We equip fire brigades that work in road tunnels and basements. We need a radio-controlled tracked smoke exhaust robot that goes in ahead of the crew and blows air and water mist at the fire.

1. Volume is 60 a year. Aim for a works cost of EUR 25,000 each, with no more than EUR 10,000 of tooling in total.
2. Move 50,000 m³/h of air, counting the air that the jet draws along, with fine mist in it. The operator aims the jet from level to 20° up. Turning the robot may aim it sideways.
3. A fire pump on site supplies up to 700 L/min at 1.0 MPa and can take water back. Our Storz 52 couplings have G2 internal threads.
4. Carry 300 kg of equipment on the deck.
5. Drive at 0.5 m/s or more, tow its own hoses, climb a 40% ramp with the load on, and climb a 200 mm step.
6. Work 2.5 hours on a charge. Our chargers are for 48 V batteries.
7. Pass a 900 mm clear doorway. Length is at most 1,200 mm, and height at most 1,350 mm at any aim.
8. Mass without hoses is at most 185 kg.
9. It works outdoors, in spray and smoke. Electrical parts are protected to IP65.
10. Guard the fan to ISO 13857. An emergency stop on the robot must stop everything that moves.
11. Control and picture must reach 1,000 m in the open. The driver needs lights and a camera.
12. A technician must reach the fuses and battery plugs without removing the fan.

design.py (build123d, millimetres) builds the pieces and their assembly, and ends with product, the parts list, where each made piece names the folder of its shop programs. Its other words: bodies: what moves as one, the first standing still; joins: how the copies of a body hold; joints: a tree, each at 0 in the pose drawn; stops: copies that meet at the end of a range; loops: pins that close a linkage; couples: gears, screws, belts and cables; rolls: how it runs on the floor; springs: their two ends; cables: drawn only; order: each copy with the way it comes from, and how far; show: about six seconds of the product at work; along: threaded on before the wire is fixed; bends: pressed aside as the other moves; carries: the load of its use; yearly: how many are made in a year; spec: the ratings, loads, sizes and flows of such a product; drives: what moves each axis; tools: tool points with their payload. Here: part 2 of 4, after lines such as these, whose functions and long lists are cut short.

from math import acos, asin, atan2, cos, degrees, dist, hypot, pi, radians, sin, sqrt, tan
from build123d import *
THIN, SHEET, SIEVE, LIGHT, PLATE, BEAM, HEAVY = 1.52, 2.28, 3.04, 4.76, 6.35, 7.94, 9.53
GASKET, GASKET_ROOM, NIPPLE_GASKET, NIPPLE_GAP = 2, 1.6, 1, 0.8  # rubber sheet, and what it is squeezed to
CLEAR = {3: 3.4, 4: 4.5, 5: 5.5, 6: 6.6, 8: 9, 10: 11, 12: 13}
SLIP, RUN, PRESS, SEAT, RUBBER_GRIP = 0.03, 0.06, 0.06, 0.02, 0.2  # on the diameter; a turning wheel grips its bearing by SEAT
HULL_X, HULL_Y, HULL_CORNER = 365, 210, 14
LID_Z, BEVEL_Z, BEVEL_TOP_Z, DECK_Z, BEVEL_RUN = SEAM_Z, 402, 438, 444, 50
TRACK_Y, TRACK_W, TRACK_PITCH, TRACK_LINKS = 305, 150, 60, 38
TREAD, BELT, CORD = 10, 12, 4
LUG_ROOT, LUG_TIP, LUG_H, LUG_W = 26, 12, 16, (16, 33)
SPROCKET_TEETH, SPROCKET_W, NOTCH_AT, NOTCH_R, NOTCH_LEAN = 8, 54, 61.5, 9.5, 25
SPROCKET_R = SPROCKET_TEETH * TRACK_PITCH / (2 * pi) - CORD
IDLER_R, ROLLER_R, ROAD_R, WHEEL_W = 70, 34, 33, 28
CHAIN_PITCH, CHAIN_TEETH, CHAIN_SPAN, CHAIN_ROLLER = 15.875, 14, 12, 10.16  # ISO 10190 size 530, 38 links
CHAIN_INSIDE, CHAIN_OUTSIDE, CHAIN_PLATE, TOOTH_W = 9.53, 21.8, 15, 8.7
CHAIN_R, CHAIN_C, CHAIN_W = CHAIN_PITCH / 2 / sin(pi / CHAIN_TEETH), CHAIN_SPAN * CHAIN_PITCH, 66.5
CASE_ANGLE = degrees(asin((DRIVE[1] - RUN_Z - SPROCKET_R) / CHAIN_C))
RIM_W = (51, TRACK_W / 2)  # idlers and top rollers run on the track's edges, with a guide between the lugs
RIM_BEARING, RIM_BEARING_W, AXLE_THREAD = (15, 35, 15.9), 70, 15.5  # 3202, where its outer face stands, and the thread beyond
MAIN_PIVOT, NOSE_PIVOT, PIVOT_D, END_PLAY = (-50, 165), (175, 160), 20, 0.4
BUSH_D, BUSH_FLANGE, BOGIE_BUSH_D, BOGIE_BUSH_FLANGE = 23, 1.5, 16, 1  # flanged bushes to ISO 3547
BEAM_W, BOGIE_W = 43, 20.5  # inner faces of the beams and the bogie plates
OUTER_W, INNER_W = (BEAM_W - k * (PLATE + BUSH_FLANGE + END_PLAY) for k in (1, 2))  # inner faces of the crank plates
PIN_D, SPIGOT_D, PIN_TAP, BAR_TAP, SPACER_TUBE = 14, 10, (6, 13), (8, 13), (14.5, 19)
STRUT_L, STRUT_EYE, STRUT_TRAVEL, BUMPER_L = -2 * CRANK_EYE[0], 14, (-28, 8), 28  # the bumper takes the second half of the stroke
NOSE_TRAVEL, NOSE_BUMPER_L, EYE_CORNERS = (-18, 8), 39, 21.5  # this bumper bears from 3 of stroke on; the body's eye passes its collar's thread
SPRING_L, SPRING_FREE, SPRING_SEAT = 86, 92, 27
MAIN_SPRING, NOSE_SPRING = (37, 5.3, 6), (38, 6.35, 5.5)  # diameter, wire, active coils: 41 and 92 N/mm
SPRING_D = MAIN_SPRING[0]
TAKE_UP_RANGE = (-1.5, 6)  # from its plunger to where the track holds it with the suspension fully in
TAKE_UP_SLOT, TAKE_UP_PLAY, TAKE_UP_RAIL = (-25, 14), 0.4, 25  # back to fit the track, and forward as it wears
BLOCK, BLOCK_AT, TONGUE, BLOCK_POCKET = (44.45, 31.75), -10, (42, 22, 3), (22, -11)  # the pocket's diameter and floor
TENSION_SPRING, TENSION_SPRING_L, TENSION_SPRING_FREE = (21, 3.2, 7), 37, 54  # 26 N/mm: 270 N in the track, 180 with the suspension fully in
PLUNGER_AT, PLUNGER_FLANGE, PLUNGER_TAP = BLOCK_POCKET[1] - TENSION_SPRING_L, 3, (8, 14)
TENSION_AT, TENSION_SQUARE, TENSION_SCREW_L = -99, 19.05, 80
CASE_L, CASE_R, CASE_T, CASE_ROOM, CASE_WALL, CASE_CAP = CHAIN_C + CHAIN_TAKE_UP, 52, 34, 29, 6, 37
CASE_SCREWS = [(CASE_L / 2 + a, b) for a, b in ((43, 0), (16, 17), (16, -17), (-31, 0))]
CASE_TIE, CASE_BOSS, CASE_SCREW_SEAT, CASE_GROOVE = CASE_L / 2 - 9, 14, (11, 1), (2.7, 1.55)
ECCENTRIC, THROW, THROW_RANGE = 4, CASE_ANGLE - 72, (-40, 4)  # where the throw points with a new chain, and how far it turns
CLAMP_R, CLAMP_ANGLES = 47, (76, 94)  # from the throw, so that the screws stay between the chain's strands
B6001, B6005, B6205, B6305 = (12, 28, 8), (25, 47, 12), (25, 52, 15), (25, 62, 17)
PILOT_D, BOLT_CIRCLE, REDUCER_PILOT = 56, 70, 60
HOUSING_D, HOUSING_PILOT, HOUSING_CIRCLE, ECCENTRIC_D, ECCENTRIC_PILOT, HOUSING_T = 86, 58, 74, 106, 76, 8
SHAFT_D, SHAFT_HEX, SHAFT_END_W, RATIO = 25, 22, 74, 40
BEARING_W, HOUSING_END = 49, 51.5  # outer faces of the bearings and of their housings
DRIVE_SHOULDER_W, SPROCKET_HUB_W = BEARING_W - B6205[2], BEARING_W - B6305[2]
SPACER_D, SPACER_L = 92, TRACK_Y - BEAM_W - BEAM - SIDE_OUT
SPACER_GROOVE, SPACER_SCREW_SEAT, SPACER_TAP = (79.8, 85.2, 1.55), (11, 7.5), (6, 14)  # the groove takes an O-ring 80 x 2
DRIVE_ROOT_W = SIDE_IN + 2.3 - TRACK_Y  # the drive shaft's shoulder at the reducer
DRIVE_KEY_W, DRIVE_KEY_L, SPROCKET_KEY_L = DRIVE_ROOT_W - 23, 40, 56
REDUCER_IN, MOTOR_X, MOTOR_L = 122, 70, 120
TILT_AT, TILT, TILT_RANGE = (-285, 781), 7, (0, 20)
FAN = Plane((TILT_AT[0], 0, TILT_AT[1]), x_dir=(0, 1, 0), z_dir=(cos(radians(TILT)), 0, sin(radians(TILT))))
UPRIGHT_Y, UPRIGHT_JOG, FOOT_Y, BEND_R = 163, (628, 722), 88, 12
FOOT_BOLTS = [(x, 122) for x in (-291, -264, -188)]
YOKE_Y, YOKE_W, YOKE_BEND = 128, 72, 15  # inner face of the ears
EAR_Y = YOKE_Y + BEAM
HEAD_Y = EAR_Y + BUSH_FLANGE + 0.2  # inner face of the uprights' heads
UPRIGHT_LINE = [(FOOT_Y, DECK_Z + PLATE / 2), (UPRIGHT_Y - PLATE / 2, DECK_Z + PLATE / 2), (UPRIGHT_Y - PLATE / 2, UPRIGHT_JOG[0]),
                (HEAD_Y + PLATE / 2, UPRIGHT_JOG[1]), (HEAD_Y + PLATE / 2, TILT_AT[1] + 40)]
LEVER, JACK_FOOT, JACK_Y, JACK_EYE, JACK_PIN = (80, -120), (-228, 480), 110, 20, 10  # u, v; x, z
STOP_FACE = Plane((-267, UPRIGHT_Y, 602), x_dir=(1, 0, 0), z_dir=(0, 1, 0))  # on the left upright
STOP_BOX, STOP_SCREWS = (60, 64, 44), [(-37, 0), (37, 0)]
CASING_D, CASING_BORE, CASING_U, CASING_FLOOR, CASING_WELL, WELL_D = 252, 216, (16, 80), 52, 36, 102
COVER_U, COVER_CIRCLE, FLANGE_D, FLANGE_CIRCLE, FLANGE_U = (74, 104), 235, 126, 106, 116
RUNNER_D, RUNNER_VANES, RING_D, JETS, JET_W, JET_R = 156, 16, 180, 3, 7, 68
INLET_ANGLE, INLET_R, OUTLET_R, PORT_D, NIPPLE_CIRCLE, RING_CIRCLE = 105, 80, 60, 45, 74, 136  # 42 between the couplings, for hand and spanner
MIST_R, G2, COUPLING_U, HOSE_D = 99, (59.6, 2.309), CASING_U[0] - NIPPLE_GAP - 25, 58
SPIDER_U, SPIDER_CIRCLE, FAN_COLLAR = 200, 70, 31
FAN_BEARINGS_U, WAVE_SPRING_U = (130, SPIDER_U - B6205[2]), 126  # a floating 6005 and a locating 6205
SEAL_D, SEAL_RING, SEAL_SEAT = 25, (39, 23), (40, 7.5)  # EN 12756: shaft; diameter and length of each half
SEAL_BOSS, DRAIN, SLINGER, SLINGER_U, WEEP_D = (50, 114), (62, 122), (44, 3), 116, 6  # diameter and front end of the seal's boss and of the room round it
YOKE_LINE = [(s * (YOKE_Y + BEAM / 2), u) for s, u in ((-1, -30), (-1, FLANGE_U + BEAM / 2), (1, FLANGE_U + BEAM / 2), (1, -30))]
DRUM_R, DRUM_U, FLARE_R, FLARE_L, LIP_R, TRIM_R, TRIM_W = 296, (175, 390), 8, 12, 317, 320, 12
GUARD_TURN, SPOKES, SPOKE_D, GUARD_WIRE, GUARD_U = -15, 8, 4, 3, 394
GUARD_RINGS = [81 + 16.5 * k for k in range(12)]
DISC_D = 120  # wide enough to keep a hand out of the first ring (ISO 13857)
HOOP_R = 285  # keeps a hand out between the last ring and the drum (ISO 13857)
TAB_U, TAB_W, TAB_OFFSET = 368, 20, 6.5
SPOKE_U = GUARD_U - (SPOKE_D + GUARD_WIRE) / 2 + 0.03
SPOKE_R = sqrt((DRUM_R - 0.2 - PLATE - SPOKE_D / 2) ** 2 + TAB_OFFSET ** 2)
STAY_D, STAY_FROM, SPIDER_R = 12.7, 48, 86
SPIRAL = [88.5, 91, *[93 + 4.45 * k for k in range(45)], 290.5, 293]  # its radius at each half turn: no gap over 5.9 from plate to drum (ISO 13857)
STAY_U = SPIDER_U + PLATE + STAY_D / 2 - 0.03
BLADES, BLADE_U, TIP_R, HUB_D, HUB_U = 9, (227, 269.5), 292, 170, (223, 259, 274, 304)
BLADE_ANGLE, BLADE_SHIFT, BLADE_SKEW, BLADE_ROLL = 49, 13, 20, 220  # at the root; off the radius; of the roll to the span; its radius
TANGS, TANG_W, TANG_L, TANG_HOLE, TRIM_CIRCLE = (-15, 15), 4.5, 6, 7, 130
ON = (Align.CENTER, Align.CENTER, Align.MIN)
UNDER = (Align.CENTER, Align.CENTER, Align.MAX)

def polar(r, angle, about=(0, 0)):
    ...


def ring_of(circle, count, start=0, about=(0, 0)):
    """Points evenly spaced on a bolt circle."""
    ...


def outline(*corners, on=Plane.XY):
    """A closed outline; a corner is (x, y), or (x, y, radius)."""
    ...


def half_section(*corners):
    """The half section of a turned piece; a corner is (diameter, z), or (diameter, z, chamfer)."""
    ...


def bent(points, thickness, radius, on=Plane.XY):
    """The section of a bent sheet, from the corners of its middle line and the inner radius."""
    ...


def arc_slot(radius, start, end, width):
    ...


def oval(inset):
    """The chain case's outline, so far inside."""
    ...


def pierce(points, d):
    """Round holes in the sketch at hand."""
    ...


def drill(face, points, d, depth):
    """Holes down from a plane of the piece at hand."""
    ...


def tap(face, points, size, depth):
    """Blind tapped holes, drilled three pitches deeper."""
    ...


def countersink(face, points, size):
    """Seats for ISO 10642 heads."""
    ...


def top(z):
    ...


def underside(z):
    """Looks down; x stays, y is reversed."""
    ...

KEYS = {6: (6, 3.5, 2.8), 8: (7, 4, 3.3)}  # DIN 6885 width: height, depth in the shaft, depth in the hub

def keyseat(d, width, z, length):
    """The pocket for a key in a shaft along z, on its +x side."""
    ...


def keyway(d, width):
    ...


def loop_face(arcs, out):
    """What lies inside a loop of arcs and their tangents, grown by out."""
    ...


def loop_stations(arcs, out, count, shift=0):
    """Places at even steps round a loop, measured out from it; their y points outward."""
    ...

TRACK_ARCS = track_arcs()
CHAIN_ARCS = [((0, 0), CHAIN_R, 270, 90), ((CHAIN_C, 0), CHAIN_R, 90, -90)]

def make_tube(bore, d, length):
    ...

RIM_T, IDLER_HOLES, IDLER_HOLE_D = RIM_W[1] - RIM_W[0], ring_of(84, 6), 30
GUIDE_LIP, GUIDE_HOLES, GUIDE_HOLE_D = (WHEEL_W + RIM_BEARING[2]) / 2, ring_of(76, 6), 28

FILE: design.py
def rim_wheel(radius, dish, width=RIM_T, lip=RIM_BEARING_W - RIM_W[0]):
    """Half section of an idler or top roller, from its inner face; the bearing lies between a lip and a retaining ring."""
    d, groove = RIM_BEARING[1] - SEAT, lip - RIM_BEARING[2]
    return half_section((d, 0, 0.4), (2 * radius, 0, 1.5), (2 * radius, width, 1.5), (dish, width), (dish - 4, width - 2), (31, width - 2),
                        (31, lip), (d, lip), (d, groove), (37, groove), (37, groove - 1.6), (d, groove - 1.6))


def make_idler():
    with BuildPart() as part:
        revolve(rim_wheel(IDLER_R, 124), Axis.Z)
        drill(top(RIM_T), IDLER_HOLES, IDLER_HOLE_D, RIM_T)
    return part.part


def make_top_roller():
    with BuildPart() as part:
        revolve(rim_wheel(ROLLER_R, 54), Axis.Z)
    return part.part


def make_guide_wheel():
    """Between the lower idlers; it runs between the track's rows of lugs, as the road wheels do"""
    with BuildPart() as part:
        revolve(rim_wheel(IDLER_R, 108, WHEEL_W, GUIDE_LIP), Axis.Z)
        drill(top(WHEEL_W), GUIDE_HOLES, GUIDE_HOLE_D, WHEEL_W)
    return part.part


def make_guide_roller():
    """Between the top rollers, and as the carrier over the chain case; it keeps the upper run in line"""
    with BuildPart() as part:
        revolve(rim_wheel(ROLLER_R, 38, WHEEL_W, GUIDE_LIP), Axis.Z)
    return part.part


def make_idler_axle():
    d, end = RIM_BEARING[0] - SLIP / 2, RIM_BEARING_W - 0.5
    half = [(d, end, 0.5), (9.8, end), (9.8, end + 2.2), (12, end + 3.3), (12, end + AXLE_THREAD, 1.2), (0, end + AXLE_THREAD)]
    with BuildPart() as part:
        revolve(half_section(*[(c[0], -c[1], *c[2:]) for c in half[::-1]], *half), Axis.Z)
    return part.part


def make_tension_bar():
    """Its screw pushes the take-up's plunger forward"""
    with BuildPart() as part:
        Box(TENSION_SQUARE, TENSION_SQUARE, 2 * OUTER_W)
        for end in (top(OUTER_W), underside(-OUTER_W)):
            tap(end, [(0, 0)], *BAR_TAP)
        drill(Plane.YZ.offset(TENSION_SQUARE / 2), [(0, 0)], 8, TENSION_SQUARE)
    return part.part


BLOCK_W, BLOCK_REAR = OUTER_W + PLATE, Plane((-BLOCK[0] / 2, 0, 0), x_dir=(0, 0, 1), z_dir=(-1, 0, 0))
BLOCK_SHOULDER, POCKET_DEPTH = OUTER_W - TAKE_UP_PLAY / 2, BLOCK[0] / 2 + BLOCK_POCKET[1] - BLOCK_AT


def make_tension_block():
    """Carries the upper idler's axle; its tongues slide, greased, in the nose plates"""
    with BuildPart() as part:
        Box(*BLOCK, 2 * BLOCK_SHOULDER)
        with BuildSketch():
            RectangleRounded(*TONGUE)
        extrude(amount=BLOCK_W, both=True)
        drill(top(BLOCK_W), [(-BLOCK_AT, 0)], RIM_BEARING[0], 2 * BLOCK_W)
        drill(BLOCK_REAR, [(0, 0)], BLOCK_POCKET[0], POCKET_DEPTH)
    return part.part


def make_tension_plunger():
    """Locked on the tension screw, it seats the spring. It is set 1.5 short of the block, and takes the pull when the track drives backward"""
    d, stem, tip = TENSION_SPRING[0], TENSION_SPRING[0] - 2 * TENSION_SPRING[1] - 0.6, TENSION_SPRING_L + TAKE_UP_RANGE[0]
    with BuildPart() as part:
        revolve(half_section((0, -PLUNGER_FLANGE), (d, -PLUNGER_FLANGE, 0.5), (d, 0, 0.3), (stem, 0), (stem, tip, 1), (0, tip)), Axis.Z)
        tap(underside(-PLUNGER_FLANGE), [(0, 0)], *PLUNGER_TAP)
    return part.part


def make_main_cap():
    with BuildPart() as part:
        revolve(half_section((9, 0), (42, 0, 0.5), (42, 13, 1.5), (14, 13), (14, 4.5), (9, 4.5)), Axis.Z)
    return part.part


def make_nose_cap():
    with BuildPart() as part:
        revolve(half_section((9, 0), (44, 0), (44, 5), (52, 5), (52, 10, 0.8), (9, 10)), Axis.Z)
    return part.part


def coil(d, wire, length):
    with BuildPart() as part:
        Cylinder(d / 2, length, align=ON)
        Cylinder(d / 2 - wire, length, align=ON, mode=Mode.SUBTRACT)
    return part.part


def make_spring():
    return coil(*MAIN_SPRING[:2], SPRING_L)


def make_nose_spring():
    return coil(*NOSE_SPRING[:2], SPRING_L)


def make_tension_spring():
    return coil(*TENSION_SPRING[:2], TENSION_SPRING_L)


SPANNER_FACES, SPANNER_HOLE = [Plane((s * SPRING_D / 2, 0, 4), z_dir=(s, 0, 0)) for s in (-1, 1)], (4, 3)


def make_preload_collar():
    """Screws along the damper, M24 x 1.5, with holes for a pin spanner."""
    with BuildPart() as part:
        revolve(half_section((24, 0), (SPRING_D, 0, 0.5), (SPRING_D, 8, 0.5), (24, 8)), Axis.Z)
        for face in SPANNER_FACES:
            drill(face, [(0, 0)], *SPANNER_HOLE)
    return part.part


# ---------------------------------------------------------------- final drive

def spacer_groove():
    with BuildSketch() as sketch:
        Circle(SPACER_GROOVE[1] / 2)
        Circle(SPACER_GROOVE[0] / 2, mode=Mode.SUBTRACT)
    return sketch.sketch


def spacer_blank():
    inner, outer, end = REDUCER_PILOT - RUN, PILOT_D - RUN, SPACER_L + 7
    return half_section((34, -6), (inner, -6, 0.7), (inner, 0), (SPACER_D, 0, 0.5), (SPACER_D, SPACER_L, 0.5), (outer, SPACER_L), (outer, end, 0.7),
                        (42, end, 0.7), (42, end - 8), (34, end - 8))


def make_drive_spacer():
    """Its sunk screws hold the reducer to the side plate, and the inner beam is screwed to it. It carries the shaft seal, and an O-ring against the hull"""
    with BuildPart() as part:
        revolve(spacer_blank(), Axis.Z)
        extrude(spacer_groove(), amount=SPACER_GROOVE[2], mode=Mode.SUBTRACT)
        drill(top(SPACER_L), ring_of(BOLT_CIRCLE, 4, 45), CLEAR[6], SPACER_L)
        drill(top(SPACER_L), ring_of(BOLT_CIRCLE, 4, 45), *SPACER_SCREW_SEAT)
        tap(top(SPACER_L), ring_of(BOLT_CIRCLE, 4), *SPACER_TAP)
    return part.part


def make_bearing_housing():
    """Holds the drive shaft's 6205 in the outer beam; z is w"""
    pilot, seat, start = HOUSING_PILOT - RUN, B6205[1], DRIVE_SHOULDER_W
    with BuildPart() as part:
        revolve(half_section((HOUSING_D, start, 1), (HOUSING_D, BEAM_W, 0.5), (pilot, BEAM_W), (pilot, HOUSING_END, 0.7), (seat - 6, HOUSING_END, 0.5),
                             (seat - 6, BEARING_W), (seat, BEARING_W), (seat, start, 0.6)), Axis.Z)
        drill(top(BEAM_W), ring_of(HOUSING_CIRCLE, 4, 45), 6, BEAM_W - start)
    return part.part


ECCENTRIC_LIP, CLAMP_HOLES = B6305[1] - 7, [polar(CLAMP_R, s * angle) for angle in CLAMP_ANGLES for s in (-1, 1)]


def eccentric_blank():
    pilot, flange, bore = ECCENTRIC_PILOT - RUN, BEAM_W - HOUSING_T, ECCENTRIC_LIP - 2 * ECCENTRIC - 3
    return half_section((ECCENTRIC_PILOT, SPROCKET_HUB_W, 0.5), (ECCENTRIC_PILOT, flange), (ECCENTRIC_D, flange, 1), (ECCENTRIC_D, BEAM_W, 0.5), (pilot, BEAM_W),
                        (pilot, HOUSING_END, 0.7), (bore, HOUSING_END), (bore, SPROCKET_HUB_W))


def make_eccentric_housing():
    """Holds a 6305 of the sprocket shaft off its pilot's axis; z is w. To tighten the fitted chain, two screws in each beam are eased,
    slid along their slot and clamped again. The second pair of threads serves the other hand"""
    with BuildPart() as part:
        revolve(eccentric_blank(), Axis.Z)
        drill(underside(SPROCKET_HUB_W), [(ECCENTRIC, 0)], B6305[1], B6305[2])
        drill(underside(SPROCKET_HUB_W), [(ECCENTRIC, 0)], ECCENTRIC_LIP, HOUSING_END)
        drill(top(BEAM_W), CLAMP_HOLES, 6, HOUSING_T)
    return part.part


SHAFT_SEAT, HEX_W = SHAFT_D - SLIP / 2, (BEARING_W - 0.5, SHAFT_END_W - 0.5)
SHAFT_END = [(SHAFT_SEAT, HEX_W[1], 0.6), (8, HEX_W[1]), (8, HEX_W[1] - 18), (6.8, HEX_W[1] - 18), (6.8, HEX_W[1] - 21.75), (0, HEX_W[1] - 21.75)]  # tapped M8


def mill_hexagon():
    """The flats that drive a chain wheel, on the shaft at hand; z is w."""
    with BuildSketch(top(HEX_W[0])) as flats:
        Circle(SHAFT_SEAT)
        RegularPolygon((SHAFT_HEX - SLIP) / 2, 6, major_radius=False, mode=Mode.SUBTRACT)
    extrude(flats.sketch, amount=HEX_W[1] - HEX_W[0], mode=Mode.SUBTRACT)


def drive_shaft_blank():
    root, seat = DRIVE_ROOT_W, SHAFT_SEAT
    return half_section((0, root - 46), (seat, root - 46, 0.8), (seat, root), (30, root, 1), (30, DRIVE_SHOULDER_W, 0.3), (seat, DRIVE_SHOULDER_W), *SHAFT_END)


def make_drive_shaft():
    """From the reducer's hollow shaft to the upper chain wheel"""
    with BuildPart() as part:
        revolve(drive_shaft_blank(), Axis.Z)
        extrude(keyseat(SHAFT_D, 8, DRIVE_KEY_W, DRIVE_KEY_L), amount=10, mode=Mode.SUBTRACT)
        mill_hexagon()
    return part.part


def sprocket_shaft_blank():
    head, seat = 0.3 - BEARING_W, SHAFT_SEAT
    return half_section((0, head - 6), (34, head - 6, 1), (34, head, 0.3), (seat, head), *SHAFT_END)


def make_sprocket_shaft():
    """One screw clamps both bearings, the sprocket and the chain wheel against its head"""
    with BuildPart() as part:
        revolve(sprocket_shaft_blank(), Axis.Z)
        extrude(keyseat(SHAFT_D, 8, 0, SPROCKET_KEY_L), amount=10, mode=Mode.SUBTRACT)
        mill_hexagon()
    return part.part


def gap_corners(centre, radius, lean, length):
    """A tooth gap on the x axis: the mouth and the root of one flank, then the root and the mouth of the other."""
    roots = [polar(radius, s * (90 + lean), (centre, 0)) for s in (-1, 1)]
    return [polar(length, -lean, roots[0]), *roots, polar(length, lean, roots[1])]


def tooth_gap(centre, radius, lean, length):
    corners = gap_corners(centre, radius, lean, length)
    with BuildSketch() as sketch:
        with BuildLine():
            ThreePointArc(corners[1], (centre - radius, 0), corners[2])
            Polyline(*corners[2:], *corners[:2])
        make_face()
    return sketch.sketch


SPROCKET_GAP, CHAIN_GAP = (NOTCH_AT, NOTCH_R, NOTCH_LEAN, 22), (CHAIN_R, CHAIN_ROLLER / 2 + 0.1, 25, 8)
SPROCKET_WELL, SPROCKET_HOLES, SPROCKET_HOLE_D = (44, 94), ring_of(69, SPROCKET_TEETH, 180 / SPROCKET_TEETH), 20
CHAIN_FACES = (CHAIN_W - TOOTH_W / 2, CHAIN_W + TOOTH_W / 2)


def sprocket_blank():
    w, d, inner = SPROCKET_W / 2, 2 * SPROCKET_R, 0.3 - SPROCKET_HUB_W
    return half_section((SHAFT_D, inner, 0.5), (35, inner), (37, -w), (d, -w, 1), (d, w, 1), (37, w), (35, SPROCKET_HUB_W), (SHAFT_D, SPROCKET_HUB_W, 0.5))


def make_track_sprocket():
    """Its middle runs between the track's rows of lugs; the teeth on each side drive them"""
    w, hub = SPROCKET_W / 2, SPROCKET_WELL[0]
    with BuildPart() as part:
        revolve(sprocket_blank(), Axis.Z)
        for s in (-1, 1):
            with BuildSketch(top(s * WHEEL_W / 2)):
                Circle(SPROCKET_WELL[1] / 2)
                Circle(hub / 2, mode=Mode.SUBTRACT)
                with PolarLocations(0, SPROCKET_TEETH):
                    add(tooth_gap(*SPROCKET_GAP))
            extrude(amount=s * w, mode=Mode.SUBTRACT)
        drill(top(w), SPROCKET_HOLES, SPROCKET_HOLE_D, SPROCKET_W)
        extrude(keyway(SHAFT_D, 8), amount=SPROCKET_HUB_W, both=True, mode=Mode.SUBTRACT)
    return part.part


def chain_wheel_blank():
    start, tip, (near, far) = BEARING_W, CHAIN_R + 3.5, CHAIN_FACES
    return half_section((SHAFT_HEX, start, 0.5), (32, start), (40, start + 4), (40, near), (2 * tip, near, 1), (2 * tip, far, 1),
                        (40, far), (40, SHAFT_END_W), (SHAFT_HEX, SHAFT_END_W, 0.5))


def make_chain_wheel():
    """14 teeth for a 530 chain, on a hexagon; z is w"""
    with BuildPart() as part:
        revolve(chain_wheel_blank(), Axis.Z)
        with BuildSketch(top(CHAIN_FACES[0])):
            with PolarLocations(0, CHAIN_TEETH):
                add(tooth_gap(*CHAIN_GAP))
        extrude(amount=CHAIN_FACES[1] - CHAIN_FACES[0], mode=Mode.SUBTRACT)
        with BuildSketch():
            RegularPolygon(SHAFT_HEX / 2, 6, major_radius=False)
        extrude(amount=SHAFT_END_W, mode=Mode.SUBTRACT)
    return part.part


def make_end_washer():
    return make_tube(8.5, 30, 3.5)


def case_groove():
    with BuildSketch() as sketch:
        add(oval((CASE_WALL - CASE_GROOVE[0]) / 2))
        add(oval((CASE_WALL + CASE_GROOVE[0]) / 2), mode=Mode.SUBTRACT)
    return sketch.sketch


def make_chain_case():
    """The oval cover, with an O-ring in its rim and a post round each screw."""
    with BuildPart() as part:
        extrude(oval(0), amount=CASE_T)
        chamfer(part.edges().group_by(Axis.Z)[-1], 1)
        with BuildSketch():
            add(oval(CASE_WALL))
            pierce(CASE_SCREWS, CASE_BOSS)
        extrude(amount=CASE_ROOM, mode=Mode.SUBTRACT)
        extrude(case_groove(), amount=CASE_GROOVE[1], mode=Mode.SUBTRACT)
        drill(top(CASE_T), [(0, 0), (CASE_L, 0)], CASE_CAP, CASE_T)
        drill(top(CASE_T), CASE_SCREWS, CLEAR[6], CASE_T)
        drill(top(CASE_T), CASE_SCREWS, *CASE_SCREW_SEAT)
    return part.part


def make_chain_guide():
    """Rolls on a post of the case, and keeps the slack strand off it"""
    return make_tube(CASE_BOSS + 0.5, 20, CASE_ROOM - 0.5)


# ---------------------------------------------------------------- fan mount

def upright():
    """A foot turned inward, a slotted leg, and a head that steps in to the yoke."""
    leg, head = UPRIGHT_LINE[2][0], UPRIGHT_LINE[3][0]
    jog = Plane((0, leg, UPRIGHT_JOG[0]), x_dir=(1, 0, 0), z_dir=(0, UPRIGHT_JOG[0] - UPRIGHT_JOG[1], head - leg))
    with BuildPart() as part:
        extrude(bent(UPRIGHT_LINE, PLATE, BEND_R, Plane.YZ), amount=-HULL_X)
        with BuildSketch(Plane.XZ):
            add(outline((-306, DECK_Z - 1), (-174, DECK_Z - 1), (-174, 467, 4), (-206, 484, 8), (-222, 620), (-222, 636), (-236, 714), (-236, 730),
                        polar(26, 25, TILT_AT), polar(26, 140, TILT_AT), (-338, 748, 3), (-312, 730), (-312, 636), (-312, 620), (-323, 545, 200), (-306, 462)))
            with Locations(TILT_AT):
                Circle(26)
        extrude(amount=-HULL_Y, mode=Mode.INTERSECT)
        with BuildSketch(Plane.XZ):
            add(outline((-293, 586, 2), (-271, 586, 2), (-246, 537, 2), (-268, 537, 2)))
            with Locations(TILT_AT):
                Circle(BUSH_D / 2)
        extrude(amount=-HULL_Y, mode=Mode.SUBTRACT)
        extrude(outline((-294, 68, 2), (-275, 68, 2), (-262, 27, 2), (-281, 27, 2), on=jog), amount=PLATE, both=True, mode=Mode.SUBTRACT)
        drill(top(DECK_Z + PLATE), FOOT_BOLTS, CLEAR[10], PLATE)
    return part.part


def make_left_upright():
    with BuildPart() as part:
        add(upright())
        drill(STOP_FACE, STOP_SCREWS, 4, PLATE)
    return part.part


def make_right_upright():
    with BuildPart() as part:
        add(mirror(upright(), Plane.XZ, mode=Mode.PRIVATE))
    return part.part


def make_actuator_lug():
    """Two are welded on the left upright's foot"""
    drop = JACK_FOOT[1] - DECK_Z - PLATE
    with BuildPart() as part:
        with BuildSketch():
            add(outline((-17, -drop), (17, -drop), polar(13, 7), polar(13, 173)))
            Circle(13)
            pierce([(0, 0)], JACK_PIN + 0.2)
        extrude(amount=PLATE)
    return part.part


def make_yoke():
    """Bolted to the turbine; its ears swing between the uprights, and the left one reaches down to the actuator."""
    web, w = FLANGE_U + BEAM / 2, YOKE_W / 2
    along_ears = Plane((0, 0, 0), x_dir=(0, 0, 1), z_dir=(-1, 0, 0))
    with BuildPart() as part:
        extrude(bent(YOKE_LINE, BEAM, YOKE_BEND, Plane.XZ), amount=w, both=True)
        with BuildSketch(along_ears):
            add(outline((-24, -w, 24), (2 * web, -w), (2 * web, w), (-24, w, 24)))
        extrude(amount=EAR_Y, both=True, mode=Mode.INTERSECT)
        with BuildSketch(along_ears.offset(-EAR_Y)):
            add(outline((20, -w), polar(15, 215, LEVER), polar(15, 0, LEVER), (LEVER[0] + 15, -w)))
            with Locations(LEVER):
                Circle(15)
            pierce([LEVER], 8.2)
        extrude(amount=BEAM)
        with Locations((0, 0, FLANGE_U)):
            Cylinder(FLANGE_D / 2 + 4, BEAM, align=ON)
        drill(top(FLANGE_U + BEAM), [(0, 0)], 87, BEAM)
        drill(top(FLANGE_U + BEAM), FLANGE_SCREWS, CLEAR[8], BEAM)
        drill(along_ears.offset(EAR_Y), [(0, 0)], 12.2, 2 * EAR_Y)
    return part.part


def make_tilt_sleeve():
    """Clamped to the yoke, it turns in the upright's bush"""
    return make_tube(12.2, PIVOT_D - RUN, HEAD_Y - EAR_Y + PLATE + 0.2)


def clip_end(z):
    """A pin's end with the groove for a DIN 6799 8 clip."""
    return [(JACK_PIN - RUN, z), (8, z), (8, z + 1.1), (JACK_PIN - RUN, z + 1.1), (JACK_PIN - RUN, z + 4, 0.7), (0, z + 4)]


def make_clevis_pin():
    with BuildPart() as part:
        revolve(half_section((0, -3), (15, -3, 0.5), (15, 0), (JACK_PIN - RUN, 0), *clip_end(JACK_EYE + 1 + 2 * PLATE + 0.5)), Axis.Z)
    return part.part


def make_lever_stud():
    shoulder = YOKE_Y - JACK_Y - JACK_EYE / 2 - 0.3
    with BuildPart() as part:
        revolve(half_section((0, -20), (8, -20, 1), (8, -3.2), (6.2, -2.2), (6.2, 0), (20, 0, 0.3), (20, shoulder, 0.3), (JACK_PIN - RUN, shoulder),
                             *clip_end(shoulder + JACK_EYE + 0.6)), Axis.Z)
    return part.part


# ---------------------------------------------------------------- water turbine; z is u

INLET, OUTLET = polar(INLET_R, INLET_ANGLE), polar(OUTLET_R, INLET_ANGLE + 180)
RING_SCREWS = [polar(RING_CIRCLE / 2, INLET_ANGLE + a) for a in (-135, -60, 60, 135)]
COVER_SCREWS, FLANGE_SCREWS, MIST_NOZZLES = ring_of(COVER_CIRCLE, 8, 22.5), ring_of(FLANGE_CIRCLE, 6, 30), ring_of(2 * MIST_R, 4, 45)
NIPPLE_SCREWS = [p for port in (INLET, OUTLET) for p in ring_of(NIPPLE_CIRCLE, 4, INLET_ANGLE + 45, port)]
SPIDER_SCREWS, JET_ANGLES = ring_of(SPIDER_CIRCLE, 4, GUARD_TURN + 22.5), [INLET_ANGLE + 20 + 360 * k / JETS for k in range(JETS)]
TAPS = {"nipple": (6, 11), "cover": (8, 18), "ring": (5, 12), "flange": (8, 14), "spider": (6, 13), "mist": (10, 10), "stay": (6, 13)}  # thread, depth
STRAINER_SEAT, STRAINER_LUG, RING_FLOOR = (PORT_D + 8, SIEVE), (25, 12), CASING_FLOOR + 6
WEEP_HOLES = [Plane((*polar(FLANGE_D / 2, angle), FLANGE_U - 5), z_dir=(*polar(1, angle), 0)) for angle in (-60, -120)]


def outlet_chamber():
    """Under the nozzle ring, from the well to the outlet."""
    with BuildSketch() as sketch:
        with Locations(polar(OUTLET_R + PORT_D / 2 - 31, INLET_ANGLE + 180)):
            RectangleRounded(64, 64, 20, rotation=INLET_ANGLE)
    return sketch.sketch


def make_turbine_casing():
    """The inlet feeds a gallery round the nozzle ring; a well in the middle drains to the outlet"""
    back, front = CASING_U
    with BuildPart() as part:
        revolve(half_section((0, back), (CASING_D, back, 2), (CASING_D, front, 0.5), (CASING_BORE, front, 1), (CASING_BORE, CASING_FLOOR),
                             (WELL_D, CASING_FLOOR, 0.5), (WELL_D, CASING_WELL), (0, CASING_WELL)), Axis.Z)
        with BuildSketch(top(CASING_WELL)):
            add(arc_slot(INLET_R + 2, INLET_ANGLE - 20, INLET_ANGLE + 20, 50))
            add(outlet_chamber())
        extrude(amount=CASING_FLOOR - CASING_WELL, mode=Mode.SUBTRACT)
        drill(top(CASING_WELL), [INLET, OUTLET], PORT_D, CASING_WELL - back)
        drill(underside(back), [(INLET[0], -INLET[1])], *STRAINER_SEAT)
        drill(underside(back), [polar(INLET_R + STRAINER_LUG[0], -INLET_ANGLE)], STRAINER_LUG[1], STRAINER_SEAT[1])
        tap(underside(back), [(x, -y) for x, y in NIPPLE_SCREWS], *TAPS["nipple"])
        tap(top(front), COVER_SCREWS, *TAPS["cover"])
        tap(top(CASING_FLOOR), RING_SCREWS, *TAPS["ring"])
    return part.part


def make_nozzle_ring():
    """Three tangential jets; its floor parts the gallery from the outlet"""
    floor, rim, bore = RING_FLOOR, COVER_U[0] - 0.1, RUNNER_D + 0.3
    with BuildPart() as part:
        revolve(half_section((WELL_D - 10, CASING_FLOOR - 4), (WELL_D - 0.3, CASING_FLOOR - 4, 0.5), (WELL_D - 0.3, CASING_FLOOR), (RING_D, CASING_FLOOR),
                             (RING_D, rim), (bore, rim), (bore, floor), (WELL_D - 10, floor)), Axis.Z)
        with BuildSketch(top(floor)):
            with PolarLocations(JET_R, JETS, JET_ANGLES[0]):
                Rectangle(JET_W, RING_D / 2, align=(Align.CENTER, Align.MIN))
        extrude(amount=rim - floor, mode=Mode.SUBTRACT)
        drill(top(floor), RING_SCREWS, CLEAR[5], 6)
        countersink(top(floor), RING_SCREWS, 5)
    return part.part


VANE_U, VANE_ROOT_R, RUNNER_HUB = (CASING_FLOOR + 7, COVER_U[0]), 53, 36


def runner_section(back):
    """Hub and disc, with the disc's rear face at back."""
    end = VANE_U[0] - 3
    return half_section((20, end, 0.5), (RUNNER_HUB, end, 0.5), (RUNNER_HUB, back), (RUNNER_D, back), (RUNNER_D, CASING_U[1]), (20, CASING_U[1], 0.3))


def vane():
    with BuildSketch() as sketch:
        SlotArc(Edge.make_three_point_arc((RUNNER_D / 2 - 2.2, 0), polar(65, -6), (VANE_ROOT_R, 0)), 3.5)
    return sketch.sketch


def make_runner():
    """A disc with a ring of curved vanes that the jets strike"""
    with BuildPart() as part:
        revolve(runner_section(VANE_U[1]), Axis.Z)
        with BuildSketch(top(VANE_U[0])):
            with PolarLocations(0, RUNNER_VANES):
                add(vane())
        extrude(amount=VANE_U[1] - VANE_U[0])
        extrude(keyway(20, 6), amount=CASING_U[1], mode=Mode.SUBTRACT)
    return part.part

def make_turbine_cover():
    """Closes the casing on an O-ring, and holds the face seal and the mist nozzles"""
    back, front = COVER_U
    pilot, face, seat = CASING_BORE - 0.1, CASING_U[1], CASING_U[1] + SEAL_RING[1]
    with BuildPart() as part:
        revolve(half_section((RUNNER_D + 2, back), (pilot, back, 0.7), (pilot, back + 1.5), (pilot - 3.1, back + 1.5), (pilot - 3.1, back + 4.15), (pilot, back + 4.15),
                             (pilot, face), (CASING_D, face, 0.5), (CASING_D, front, 2), (DRAIN[0] - RUN, front), (DRAIN[0] - RUN, front + 3.5, 0.5),
                             (SEAL_BOSS[0], front + 3.5), (*SEAL_BOSS, 0.5), (SEAL_D + 4, SEAL_BOSS[1]), (SEAL_D + 4, seat + SEAL_SEAT[1]), (SEAL_SEAT[0], seat + SEAL_SEAT[1]), (SEAL_SEAT[0], seat, 0.7), (49, seat), (49, face + 1),
                             (RUNNER_D + 2, face + 1)), Axis.Z)
        drill(top(front), COVER_SCREWS, CLEAR[8], front - face)
        tap(top(front), FLANGE_SCREWS, *TAPS["flange"])
        drill(top(front), MIST_NOZZLES, *TAPS["mist"])
        drill(top(front), MIST_NOZZLES, 9, front - back)
    return part.part


def make_shaft_housing():
    """The front bearing lies between a step and the spider plate, and holds the rotor both ways; the rear one floats on its wave spring.
    What passes the seal is flung off ahead of it, and leaves by two weep holes"""
    step, lip = FAN_BEARINGS_U[1], 34
    with BuildPart() as part:
        revolve(half_section((DRAIN[0], COVER_U[1], 0.5), (FLANGE_D, COVER_U[1], 0.5), (FLANGE_D, FLANGE_U, 0.5), (86, FLANGE_U), (86, SPIDER_U, 1),
                             (B6205[1], SPIDER_U, 0.7), (B6205[1], step), (B6005[1], step, 0.3), (B6005[1], WAVE_SPRING_U), (lip, WAVE_SPRING_U),
                             (lip, DRAIN[1]), DRAIN), Axis.Z)
        drill(top(FLANGE_U), FLANGE_SCREWS, CLEAR[8], FLANGE_U - COVER_U[1])
        tap(top(SPIDER_U), SPIDER_SCREWS, *TAPS["spider"])
        for face in WEEP_HOLES:
            drill(face, [(0, 0)], WEEP_D, FLANGE_D / 2)
    return part.part


FAN_KEYS_U = (VANE_U[0] + 9.5, HUB_U[3] - 15.5)


def make_fan_shaft():
    rear, front, small, plain, seat = FAN_BEARINGS_U[0] + B6005[2], FAN_BEARINGS_U[1], 20 - SLIP, SEAL_D - RUN, B6205[0] + 0.01
    start, step, end = VANE_U[0] - 2.5, HUB_U[1] - 0.5, HUB_U[3] - 0.5
    with BuildPart() as part:
        revolve(half_section((0, start), (small, start, 0.7), (small, CASING_U[1]), (plain, CASING_U[1], 0.3), (plain, WAVE_SPRING_U), (seat, WAVE_SPRING_U + 1),
                             (seat, rear), (FAN_COLLAR, rear, 0.3), (FAN_COLLAR, front, 0.3), (seat, front), (seat, SPIDER_U - 1), (plain, SPIDER_U), (plain, step, 0.3),
                             (small, step), (small, end, 0.7), (0, end)), Axis.Z)
        for u in FAN_KEYS_U:
            extrude(keyseat(20, 6, u, 20), amount=10, mode=Mode.SUBTRACT)
        for face in (top(end), underside(start)):
            tap(face, [(0, 0)], 8, 16)
    return part.part


def make_rotor_spacer():
    """Through it the impeller's screw clamps the front bearing to the shaft's collar"""
    return make_tube(B6205[0] + 0.1, FAN_COLLAR, HUB_U[1] - SPIDER_U)


def make_hose_nipple():
    """A flange with a G2 thread for the Storz coupling"""
    with BuildPart() as part:
        revolve(half_section((PORT_D, 0, 0.5), (88, 0, 0.5), (88, 10, 0.5), (55, 10), (55, 23), (G2[0], 25.5), (G2[0], 42, 1.5), (PORT_D, 42, 0.5)), Axis.Z)
        drill(top(10), ring_of(NIPPLE_CIRCLE, 4, 45), CLEAR[6], 10)
    return part.part


def make_nipple_gasket():
    with BuildPart() as part:
        with BuildSketch():
            Circle(44)
            pierce([(0, 0)], PORT_D + 1)
            pierce(ring_of(NIPPLE_CIRCLE, 4, 45), CLEAR[6])
        extrude(amount=NIPPLE_GASKET)
    return part.part


def make_strainer():
    """Stops what would block a jet; its lug keeps it from turning"""
    with BuildPart() as part:
        with BuildSketch():
            Circle(STRAINER_SEAT[0] / 2 - 0.3)
            with Locations((STRAINER_LUG[0], 0)):
                Circle(STRAINER_LUG[1] / 2 - 0.3)
            pierce([(0, 0)] + [p for k in (1, 2, 3) for p in ring_of(13.2 * k, 6 * k)], 5)
        extrude(amount=SIEVE)
    return part.part


# ---------------------------------------------------------------- drum, guards and impeller; z is u

def make_drum():
    """Rolled and seam welded."""
    with BuildPart() as part:
        revolve(half_section(*[(2 * (DRUM_R + r), u) for r, u in ((0, SHELL_U[0]), (THIN, SHELL_U[0]), (THIN, SHELL_U[1]), (0, SHELL_U[1]))]), Axis.Z)
        for angle, u, size in DRUM_SCREWS:
            drill(drum_face(angle, u).offset(1), [(0, 0)], CLEAR[size], 5)
    return part.part


def make_bell_mouth():
    """A spun ring, butt welded to each end of the drum and dressed flush"""
    wall = DRUM_R + THIN / 2
    with BuildPart() as part:
        revolve(bent([(wall, 0), (wall, FLARE_L), (LIP_R, FLARE_L)], THIN, FLARE_R, Plane.XZ), Axis.Z)
    return part.part


def drum_face(angle, u):
    return Plane((*polar(DRUM_R + THIN, angle), u), x_dir=(0, 0, 1), z_dir=(*polar(1, angle), 0))


SHELL_U = (DRUM_U[0] + FLARE_L, DRUM_U[1] - FLARE_L)
SPOKE_ANGLES = [GUARD_TURN + 360 * k / SPOKES for k in range(SPOKES)]
TAB_LEAD = degrees(asin(TAB_OFFSET / SPOKE_R))
DRUM_SCREWS = [(a, STAY_U, 6) for a in SPOKE_ANGLES] + [(a + TAB_LEAD, TAB_U, 5) for a in SPOKE_ANGLES]


def wire(path, d):
    """The round section at the start of a wire's path."""
    with BuildSketch(Plane(path @ 0, z_dir=path % 0)) as sketch:
        Circle(d / 2)
    return sketch.sketch


def make_guard_ring(number):
    with BuildPart() as part:
        Torus(GUARD_RINGS[number - 1], GUARD_WIRE / 2)
    return part.part


SPOKE_BEND, SPOKE_END = 10, TAB_U - 7
HOOP_U = SPOKE_U - SPOKE_BEND + sqrt((SPOKE_BEND + SPOKE_D - 0.03) ** 2 - (HOOP_R - SPOKE_R + SPOKE_BEND) ** 2)


def make_guard_hoop():
    """The guard's frame, in the drum's mouth: it seats on the spokes' bends, which centre it"""
    with BuildPart() as part:
        Torus(HOOP_R, SPOKE_D / 2)
    return part.part


def make_guard_spokes():
    """One wire makes two spokes; its bend lies behind the disc, and its ends turn back into the drum."""
    first, second = (SPOKE_R, 0), polar(SPOKE_R, 360 / SPOKES)
    with BuildPart() as part:
        with BuildLine() as path:
            FilletPolyline((*first, SPOKE_END), (*first, SPOKE_U), (0, 0, SPOKE_U), (*second, SPOKE_U), (*second, SPOKE_END), radius=SPOKE_BEND)
        sweep(wire(path.wire(), SPOKE_D), path.wire())
    return part.part


def make_guard_tab():
    """Welded to a spoke's end, for its screw"""
    with BuildPart() as part:
        with BuildSketch():
            RectangleRounded(16, TAB_W, 2)
            pierce([(0, 0)], 5)
        extrude(amount=PLATE)
    return part.part


def make_guard_disc():
    with BuildPart() as part:
        Cylinder(DISC_D / 2, THIN, align=ON)
    return part.part


def make_spider_plate():
    """The hub of the rear guard, which also retains the front bearing"""
    with BuildPart() as part:
        with BuildSketch():
            Circle(SPIDER_R)
            pierce([(0, 0)], 40)
            pierce(SPIDER_SCREWS, CLEAR[6])
        extrude(amount=PLATE)
    return part.part


STAY_L = DRUM_R - 0.1 - STAY_FROM


def make_drum_stay():
    """Eight of these carry the drum"""
    with BuildPart() as part:
        Cylinder(STAY_D / 2, STAY_L, align=ON)
        tap(top(STAY_L), [(0, 0)], *TAPS["stay"])
    return part.part


def make_guard_spiral():
    """One wire, wound in half turns that grow; its first and last turns close in on plate and drum"""
    with BuildPart() as part:
        with BuildLine() as path:
            for k, (start, end) in enumerate(zip(SPIRAL, SPIRAL[1:])):
                CenterArc(((start - end) / 2 * (-1) ** k, 0), (start + end) / 2, 180 * (k % 2), 180)
        sweep(wire(path.wire(), GUARD_WIRE), path.wire())
    return part.part


BLADE_ROOT = Plane((sqrt((HUB_D / 2) ** 2 - BLADE_SHIFT ** 2), -BLADE_SHIFT, sum(BLADE_U) / 2), x_dir=(1, 0, 0), z_dir=(0, *polar(1, 90 + BLADE_ANGLE)))
BLADE_AXIS = Plane(BLADE_ROOT.location * Rot(0, 0, BLADE_SKEW))  # touches the rolled sheet along its x
TANG_FACES = [Plane(Rot(0, 0, 360 * k / BLADES) * BLADE_ROOT.location * Pos(1, y, y ** 2 / 2 / BLADE_ROLL) * Rot(0, 90, 0)) for k in range(BLADES) for y in TANGS]
TRIM_HOLES = ring_of(TRIM_CIRCLE, BLADES)


def hub_blank():
    back, web, front, nose = HUB_U
    return half_section((HUB_D - 24, back), (HUB_D, back, 0.5), (HUB_D, front, 1), (56, front), (56, nose, 1.5), (20, nose, 0.5), (20, web, 0.3), (HUB_D - 24, web))


def make_impeller_hub():
    """Two holes set the place and angle of each blade; the threads in its web take set screws as balancing weights."""
    with BuildPart() as part:
        revolve(hub_blank(), Axis.Z)
        extrude(keyway(20, 6), amount=HUB_U[3], mode=Mode.SUBTRACT)
        for face in TANG_FACES:
            drill(face.offset(2), [(0, 0)], TANG_HOLE, TANG_L + 4)
        drill(top(HUB_U[2]), TRIM_HOLES, 6, HUB_U[2] - HUB_U[1])
    return part.part


def make_hub_cap():
    return make_tube(8.5, 50, 3.5)


def blade_surface():
    """The middle of the sheet: what lies of a cylinder in the ring that the blades sweep, with two tangs at the root."""
    (rear, front), lift = BLADE_U, LIGHT / 2 * sin(radians(BLADE_ANGLE))
    with BuildPart() as sweep_room:
        revolve(outline((HUB_D / 3, rear), (TIP_R, rear, 6), (TIP_R, front, 6), (HUB_D / 3, front), on=Plane.XZ.rotated((0, 0, -50))), Axis.Z, 80)
        drill(top(front + 1), [(0, -lift)], HUB_D + 0.2, front)
        with Locations(*[BLADE_ROOT.location * Pos(0, y) for y in TANGS]):
            Box(2 * TANG_L, TANG_W, 2 * LIGHT)
    with BuildLine(Plane.YZ.offset(-HUB_D / 4)) as camber:
        CenterArc((0, BLADE_ROLL), BLADE_ROLL, -140, 60)
    sheet = BLADE_AXIS.location * Face.extrude(camber.edge(), (TIP_R, 0, 0))
    return sheet.intersect(sweep_room.part).face()


def make_impeller_blade():
    """Rolled on the skew, which gives it camber and twists it from 48 degrees at the root to 26 at the tip. It is swept so that spinning
    hardly bends its root"""
    with BuildPart() as part:
        thicken(blade_surface(), amount=LIGHT / 2, both=True)
    return part.part


# ---------------------------------------------------------------- bought parts

def make_track():
    """Staggered tread bars outside, two rows of drive lugs inside."""
    bar = outline((-12, BELT - 3), (12, BELT - 3), (7, BELT + TREAD), (-7, BELT + TREAD))
    lug = outline((-LUG_ROOT / 2, 3), (-LUG_ROOT / 2, 0), (-LUG_TIP / 2, -LUG_H), (LUG_TIP / 2, -LUG_H), (LUG_ROOT / 2, 0), (LUG_ROOT / 2, 3))
    with BuildPart() as part:
        with BuildSketch():
            add(loop_face(TRACK_ARCS, BELT))
            add(loop_face(TRACK_ARCS, 0), mode=Mode.SUBTRACT)
        extrude(amount=TRACK_W / 2, both=True)
        for side, shift in ((-1, 0.5 - 0.14), (1, 0.5 + 0.14)):
            with BuildSketch(top(-side * 14)):
                with Locations(*loop_stations(TRACK_ARCS, CORD, TRACK_LINKS, shift)):
                    add(bar)
            extrude(amount=side * (TRACK_W / 2 + 14))
            with BuildSketch(top(side * LUG_W[0])):
                with Locations(*loop_stations(TRACK_ARCS, CORD, TRACK_LINKS)):
                    add(lug)
            extrude(amount=side * (LUG_W[1] - LUG_W[0]))
    return part.part


def make_chain():
    turn, wrap = 360 / CHAIN_TEETH, CHAIN_TEETH / 2
    links = [k + CASE_ANGLE / turn % 1 for k in range(round(wrap + CHAIN_SPAN))]
    half = [polar(CHAIN_R, 270 - k * turn) if k < wrap else ((k - wrap) * CHAIN_PITCH, CHAIN_R) for k in links]
    with BuildPart() as part:
        with BuildSketch():
            with Locations(*half, *[(CHAIN_C - x, -y) for x, y in half]):
                Circle(CHAIN_ROLLER / 2)
        extrude(amount=CHAIN_INSIDE / 2 + 1, both=True)
        for side in (-1, 1):
            with BuildSketch(top(side * CHAIN_INSIDE / 2)):
                add(loop_face(CHAIN_ARCS, CHAIN_PLATE / 2))
                add(loop_face(CHAIN_ARCS, -CHAIN_PLATE / 2), mode=Mode.SUBTRACT)
            extrude(amount=side * (CHAIN_OUTSIDE - CHAIN_INSIDE) / 2)
    return part.part


def make_round(*corners):
    """A bought part that is round all through."""
    with BuildPart() as part:
        revolve(half_section(*corners), Axis.Z)
    return part.part


def make_washer(bore, d, thickness):
    return make_round((bore, 0), (d, 0), (d, thickness), (bore, thickness))


def make_bush(bore, d, length, flange_d, flange):
    """Pressed into a plate, which closes its bore to size; z = 0 lies under its flange."""
    bore, d, end = bore + 0.04, d + PRESS, flange - length
    return make_round((bore, end), (d, end, 0.4), (d, 0), (flange_d, 0), (flange_d, flange), (bore, flange, 0.3))


def make_inner_ring(bore, d, width):
    rim, groove = bore + 0.32 * (d - bore), bore + 0.2 * (d - bore)
    return make_round((bore, 0, 0.3), (rim, 0), (rim, 0.35 * width), (groove, 0.35 * width), (groove, 0.65 * width), (rim, 0.65 * width),
                      (rim, width), (bore, width, 0.3))


def make_outer_ring(bore, d, width):
    seal, balls, lip = bore + 0.32 * (d - bore) + 0.1, bore + 0.2 * (d - bore) + 0.1, d - 0.25 * (d - bore)
    half = [(balls, 0.35 * width + 0.03), (seal, 0.35 * width + 0.03), (seal, 0.3), (lip, 0.3), (lip, 0), (d, 0, 0.3)]
    return make_round(*half, *[(c[0], width - c[1], *c[2:]) for c in half[::-1]])


def make_o_ring(bore, cord):
    with BuildPart() as part:
        Torus((bore + cord) / 2, cord / 2)
    return part.part


def make_case_seal():
    """An O-ring as it lies in the chain case's groove."""
    path = oval(CASE_WALL / 2).wire()
    with BuildPart() as part:
        sweep(wire(path, 2), path)
    return part.part


def make_retaining_ring():
    """DIN 472 for a bore of 35."""
    with BuildPart() as part:
        with BuildSketch():
            Circle(37 / 2)
            Circle(31.5 / 2, mode=Mode.SUBTRACT)
            Rectangle(20, 6, align=(Align.MIN, Align.CENTER), mode=Mode.SUBTRACT)
        extrude(amount=1.5)
    return part.part


def make_e_clip():
    with BuildPart() as part:
        with BuildSketch():
            Circle(8)
            Circle(4, mode=Mode.SUBTRACT)
            Polygon((0, -3.3), (4, -3.3), (9, -2), (9, 2), (4, 3.3), (0, 3.3), align=None, mode=Mode.SUBTRACT)
        extrude(amount=1)
    return part.part


def make_key(width, length):
    """DIN 6885 A, lying as in its shaft: x = 0 is the keyseat's floor."""
    with BuildPart() as part:
        with BuildSketch(Plane.YZ):
            SlotOverall(length - 0.1, width - 0.02, rotation=90)
        extrude(amount=KEYS[width][0])
    return part.part


HEX_KEY = {3: 2.5, 4: 3, 5: 4, 6: 5, 8: 6, 10: 8}
SPANNER = {6: 10, 8: 13, 10: 16, 12: 18, 16: 24, 22: 28}


def make_screw(standard, d, length):
    """ISO 4762 cap, ISO 7380 button, ISO 7380-2 flanged button, ISO 10642 countersunk or ISO 4017 hexagon head."""
    shank = [(0, -length), (d, -length, 0.5)]
    with BuildPart() as part:
        if standard == "ISO4762":
            head, high = {3: 5.5, 4: 7, 5: 8.5, 6: 10, 8: 13}[d], d
            revolve(half_section(*shank, (d, 0), (head, 0), (head, high, d / 10), (0, high)), Axis.Z)
        elif standard == "ISO7380":
            head, high = {3: 5.7, 4: 7.6, 5: 9.5, 6: 10.5, 8: 14}[d], 0.55 * d
            revolve(half_section(*shank, (d, 0), (head, 0), (head, 0.08 * d), (0.85 * head, 0.3 * d), (0.5 * head, high), (0, high)), Axis.Z)
        elif standard == "ISO7380-2":
            flange, high = {6: 13.6}[d], 0.55 * d
            revolve(half_section(*shank, (d, 0), (flange, 0), (flange, 0.2 * d, 0.4), (1.7 * d, 0.2 * d), (0.9 * d, high), (0, high)), Axis.Z)
        elif standard == "ISO10642":
            high = 0
            revolve(half_section(*shank, (d, -0.62 * d), (2.24 * d, 0), (0, 0)), Axis.Z)
        else:
            revolve(half_section(*shank, (d, 0), (0, 0)), Axis.Z)
            add(make_nut(d, {8: 5.3, 10: 6.4, 12: 7.5}[d], bore=False))
            return part.part
        with BuildSketch(top(high)):
            RegularPolygon(HEX_KEY[d] / (2 if standard == "ISO4762" else 2.5), 6, major_radius=False)
        extrude(amount=-0.4 * d, mode=Mode.SUBTRACT)
    return part.part


def make_nut(d, height, collar=0, dome=False, bore=True, flats=None):
    """A plain nut; with a collar, a nylon-insert or dome nut."""
    flats = flats or SPANNER[d]
    with BuildPart() as part:
        with BuildSketch():
            RegularPolygon(flats / 2, 6, major_radius=False)
        extrude(amount=height)
        revolve(half_section((0, 0), (1.16 * flats, 0, 0.07 * flats), (1.16 * flats, height, 0.07 * flats), (0, height)), Axis.Z, mode=Mode.INTERSECT)
        with Locations((0, 0, height)):
            if collar:
                Cylinder(0.47 * flats, collar, align=ON)
        with Locations((0, 0, height + collar)):
            if dome:
                Sphere(0.47 * flats - 0.01, arc_size1=0, align=ON)
        if bore:
            Cylinder(d / 2, height + collar, align=ON, mode=Mode.SUBTRACT)
    return part.part


def damper_eye(z):
    with BuildSketch(Plane.YZ) as sketch:
        with Locations((0, z)):
            Circle(PIN_D / 2 + 3)
            Circle(PIN_D / 2, mode=Mode.SUBTRACT)
    return sketch.sketch


BUMPER_SEAT, PISTON = SPRING_SEAT + 3, (85, 90)


def make_damper_rod():
    """Eye, spring seat, rod and piston, along z from its eye."""
    with BuildPart() as part:
        revolve(half_section((0, 7.5), (13, 7.5), (13, SPRING_SEAT - 7), (SPRING_D, SPRING_SEAT - 3), (SPRING_D, SPRING_SEAT), (24, SPRING_SEAT), (24, BUMPER_SEAT),
                             (10, BUMPER_SEAT), (10, PISTON[0]), (18, PISTON[0]), (18, PISTON[1]), (0, PISTON[1])), Axis.Z)
        extrude(damper_eye(0), amount=STRUT_EYE / 2, both=True)
    return part.part


def make_damper_bumper():
    """Cellular polyurethane on the rod, squeezed to half its length at the end of the stroke"""
    return make_round((10, BUMPER_SEAT), (21, BUMPER_SEAT), (17, BUMPER_SEAT + BUMPER_L, 1), (10, BUMPER_SEAT + BUMPER_L))


def make_nose_bumper():
    """Solid polyurethane, 74 N/mm at first; squeezed by a third, with 1.5 kN, when the nose arm reaches its stop pin"""
    return make_round((10, BUMPER_SEAT), (19, BUMPER_SEAT), (19, BUMPER_SEAT + NOSE_BUMPER_L, 1), (10, BUMPER_SEAT + NOSE_BUMPER_L))


def make_damper_body(travel):
    """The corners of its eye are turned off, so that the preload collar goes over it."""
    mouth, gland, floor = BUMPER_SEAT + BUMPER_L / 2 - STRUT_TRAVEL[0], PISTON[0] - travel[1], PISTON[1] - travel[0]
    with BuildPart() as part:
        revolve(half_section((10.1, mouth), (24, mouth, 1), (24, STRUT_L - 17, 1), (13, STRUT_L - 17), (13, STRUT_L - 7.5), (0, STRUT_L - 7.5),
                             (0, floor), (18.1, floor), (18.1, gland), (10.1, gland)), Axis.Z)
        extrude(damper_eye(STRUT_L), amount=STRUT_EYE / 2, both=True)
        revolve(half_section((EYE_CORNERS, STRUT_L - 12), (30, STRUT_L - 12), (30, STRUT_L + 12), (EYE_CORNERS, STRUT_L + 12)), Axis.Z, mode=Mode.SUBTRACT)
    return part.part


# The drive: z runs outward along the output from the flange, x forward along the motor
MOTOR_AXIS = Plane((MOTOR_X, 0, -REDUCER_IN), x_dir=(0, 0, 1), z_dir=(1, 0, 0))


def make_reducer_case():
    with BuildPart() as part:
        revolve(half_section((0, 3), (REDUCER_PILOT - SLIP, 3, 0.5), (REDUCER_PILOT - SLIP, 0), (80, 0), (80, 40 - REDUCER_IN), (0, 40 - REDUCER_IN)), Axis.Z)
        with BuildSketch(MOTOR_AXIS):
            RectangleRounded(80.5, 80.5, 6)
        extrude(amount=-MOTOR_X - 40)
        drill(top(3), [(0, 0)], 32, 1)
        drill(top(2.1), [(0, 0)], 40.1, 54.1)
        drill(top(3), [(0, 0)], 20.1, REDUCER_IN)
        drill(top(0), ring_of(BOLT_CIRCLE, 4, 45), 6, 18)
        drill(MOTOR_AXIS, [(0, 0)], 70, 4)
        drill(MOTOR_AXIS.offset(-5.9), [(0, 0)], 32.1, 38.1)
        drill(MOTOR_AXIS, [(0, 0)], 26, 6)
        drill(MOTOR_AXIS, [(0, 0)], 20.1, MOTOR_X + 11)
        drill(MOTOR_AXIS, ring_of(90, 4, 45), 5, 14)
    return part.part


def make_reducer_output():
    with BuildPart() as part:
        revolve(half_section((25, 2, 0.5), (40, 2), (40, -51.9), (20, -51.9), (20, 11 - REDUCER_IN), (0, 11 - REDUCER_IN), (0, -46), (25, -46)), Axis.Z)
        extrude(keyway(25, 8).moved(Pos(0, 0, 2)), amount=-48, mode=Mode.SUBTRACT)
    return part.part


def make_reducer_input():
    """Along the motor's axis."""
    with BuildPart() as part:
        revolve(half_section((19, -6, 0.5), (32, -6), (32, -43.9), (20, -43.9), (20, -MOTOR_X - 10), (0, -MOTOR_X - 10), (0, -37), (19, -37)), Axis.Z)
        extrude(keyway(19, 6), amount=-37, mode=Mode.SUBTRACT)
    return part.part


def socket(at, size):
    """A keyed socket that stands on the piece at hand."""
    with Locations(at):
        Box(*size, align=ON)


def make_motor_stator():
    with BuildPart() as part:
        with BuildSketch():
            RectangleRounded(80, 80, 5)
            pierce(ring_of(90, 4, 45), CLEAR[5])
        extrude(amount=8)
        with BuildSketch(top(8)):
            Rectangle(80, 80)
            pierce(ring_of(100, 4, 45), 26)
            Circle(48, mode=Mode.INTERSECT)
        extrude(amount=MOTOR_L - 8)
        Cylinder(35 - SLIP / 2, 3, align=UNDER)
        drill(top(MOTOR_L), [(0, 0)], 19.1, MOTOR_L + 3)
        drill(top(MOTOR_L - 14), [(0, 0)], 51, MOTOR_L - 28)
        socket(Plane((40, 0, 30), z_dir=(1, 0, 0)).location, (22, 22, 14))
    return part.part


def make_motor_rotor():
    with BuildPart() as part:
        revolve(half_section((0, -35), (18.98, -35, 0.5), (18.98, 14.1), (50, 14.1), (50, MOTOR_L - 14.1), (18.98, MOTOR_L - 14.1), (18.98, MOTOR_L - 1),
                             (12, MOTOR_L - 1), (12, MOTOR_L + 56), (0, MOTOR_L + 56)), Axis.Z)
        with Locations((6, 0, -20)):
            Box(6, 5.98, 25, align=(Align.MIN, Align.CENTER, Align.CENTER))
    return part.part


def make_motor_brake():
    with BuildPart() as part:
        revolve(half_section((12.4, MOTOR_L), (68, MOTOR_L), (68, MOTOR_L + 38, 1), (12.4, MOTOR_L + 38)), Axis.Z)
        socket(Plane((32, 0, MOTOR_L + 12), z_dir=(1, 0, 0)).location, (14, 14, 12))
    return part.part


def make_motor_encoder():
    with BuildPart() as part:
        revolve(half_section((12.4, MOTOR_L + 38), (56, MOTOR_L + 38), (56, MOTOR_L + 64, 3), (0, MOTOR_L + 64), (0, MOTOR_L + 58), (12.4, MOTOR_L + 58)), Axis.Z)
        socket(Plane((26, 0, MOTOR_L + 50), z_dir=(1, 0, 0)).location, (14, 14, 12))
    return part.part


JACK_HEAD = FAN.from_local_coords((JACK_Y, LEVER[1], LEVER[0]))
JACK_L = dist(JACK_FOOT, (JACK_HEAD.X, JACK_HEAD.Z))
JACK = Plane((JACK_FOOT[0], JACK_Y, JACK_FOOT[1]), x_dir=(0, 1, 0), z_dir=(JACK_HEAD.X - JACK_FOOT[0], 0, JACK_HEAD.Z - JACK_FOOT[1]))


def jack_eye(z):
    with BuildSketch(Plane.YZ) as sketch:
        with Locations((0, z)):
            Circle(10)
            Circle(JACK_PIN / 2, mode=Mode.SUBTRACT)
    return sketch.sketch


def make_actuator_case():
    """Gearbox, tube and motor, along z from its foot"""
    with BuildPart() as part:
        extrude(jack_eye(0), amount=JACK_EYE / 2, both=True)
        with Locations((0, 0, 7)):
            Box(JACK_EYE, 16, 12, align=ON)
        with BuildSketch(top(18)):
            with Locations((0, 18)):
                SlotOverall(76, 40, rotation=90)
        extrude(amount=36)
        with Locations((0, 0, 54)):
            Cylinder(15, 104, align=ON)
        with Locations((0, 37, 54)):
            Cylinder(18, 72, align=ON)
        drill(top(158), [(0, 0)], 20.1, 8)
        drill(top(150), [(0, 0)], 25.1, 68)
    return part.part


def make_actuator_rod():
    with BuildPart() as part:
        revolve(half_section((0, 95.5), (25, 95.5), (25, 113.5), (20, 113.5), (20, JACK_L - 12), (14, JACK_L - 12), (14, JACK_L - 6), (0, JACK_L - 6)), Axis.Z)
        extrude(jack_eye(JACK_L), amount=JACK_EYE / 2, both=True)
    return part.part


def make_hose_coupling():
    """Two Storz heads locked together: a G2 socket in front, a clamped hose tail behind."""
    with BuildPart() as part:
        revolve(half_section((G2[0], 0), (70, 0), (70, 22), (98, 28, 2), (98, 47, 1), (92, 47), (92, 49), (98, 49, 1), (98, 68, 2), (64, 76), (64, 100),
                             (68, 100), (68, 114), (62, 114), (62, 124), (PORT_D, 124), (PORT_D, 17), (G2[0], 17)), Axis.Z)
        with Locations((0, 0, 107)), PolarLocations(36, 2):
            Box(10, 16, 12)
    return part.part
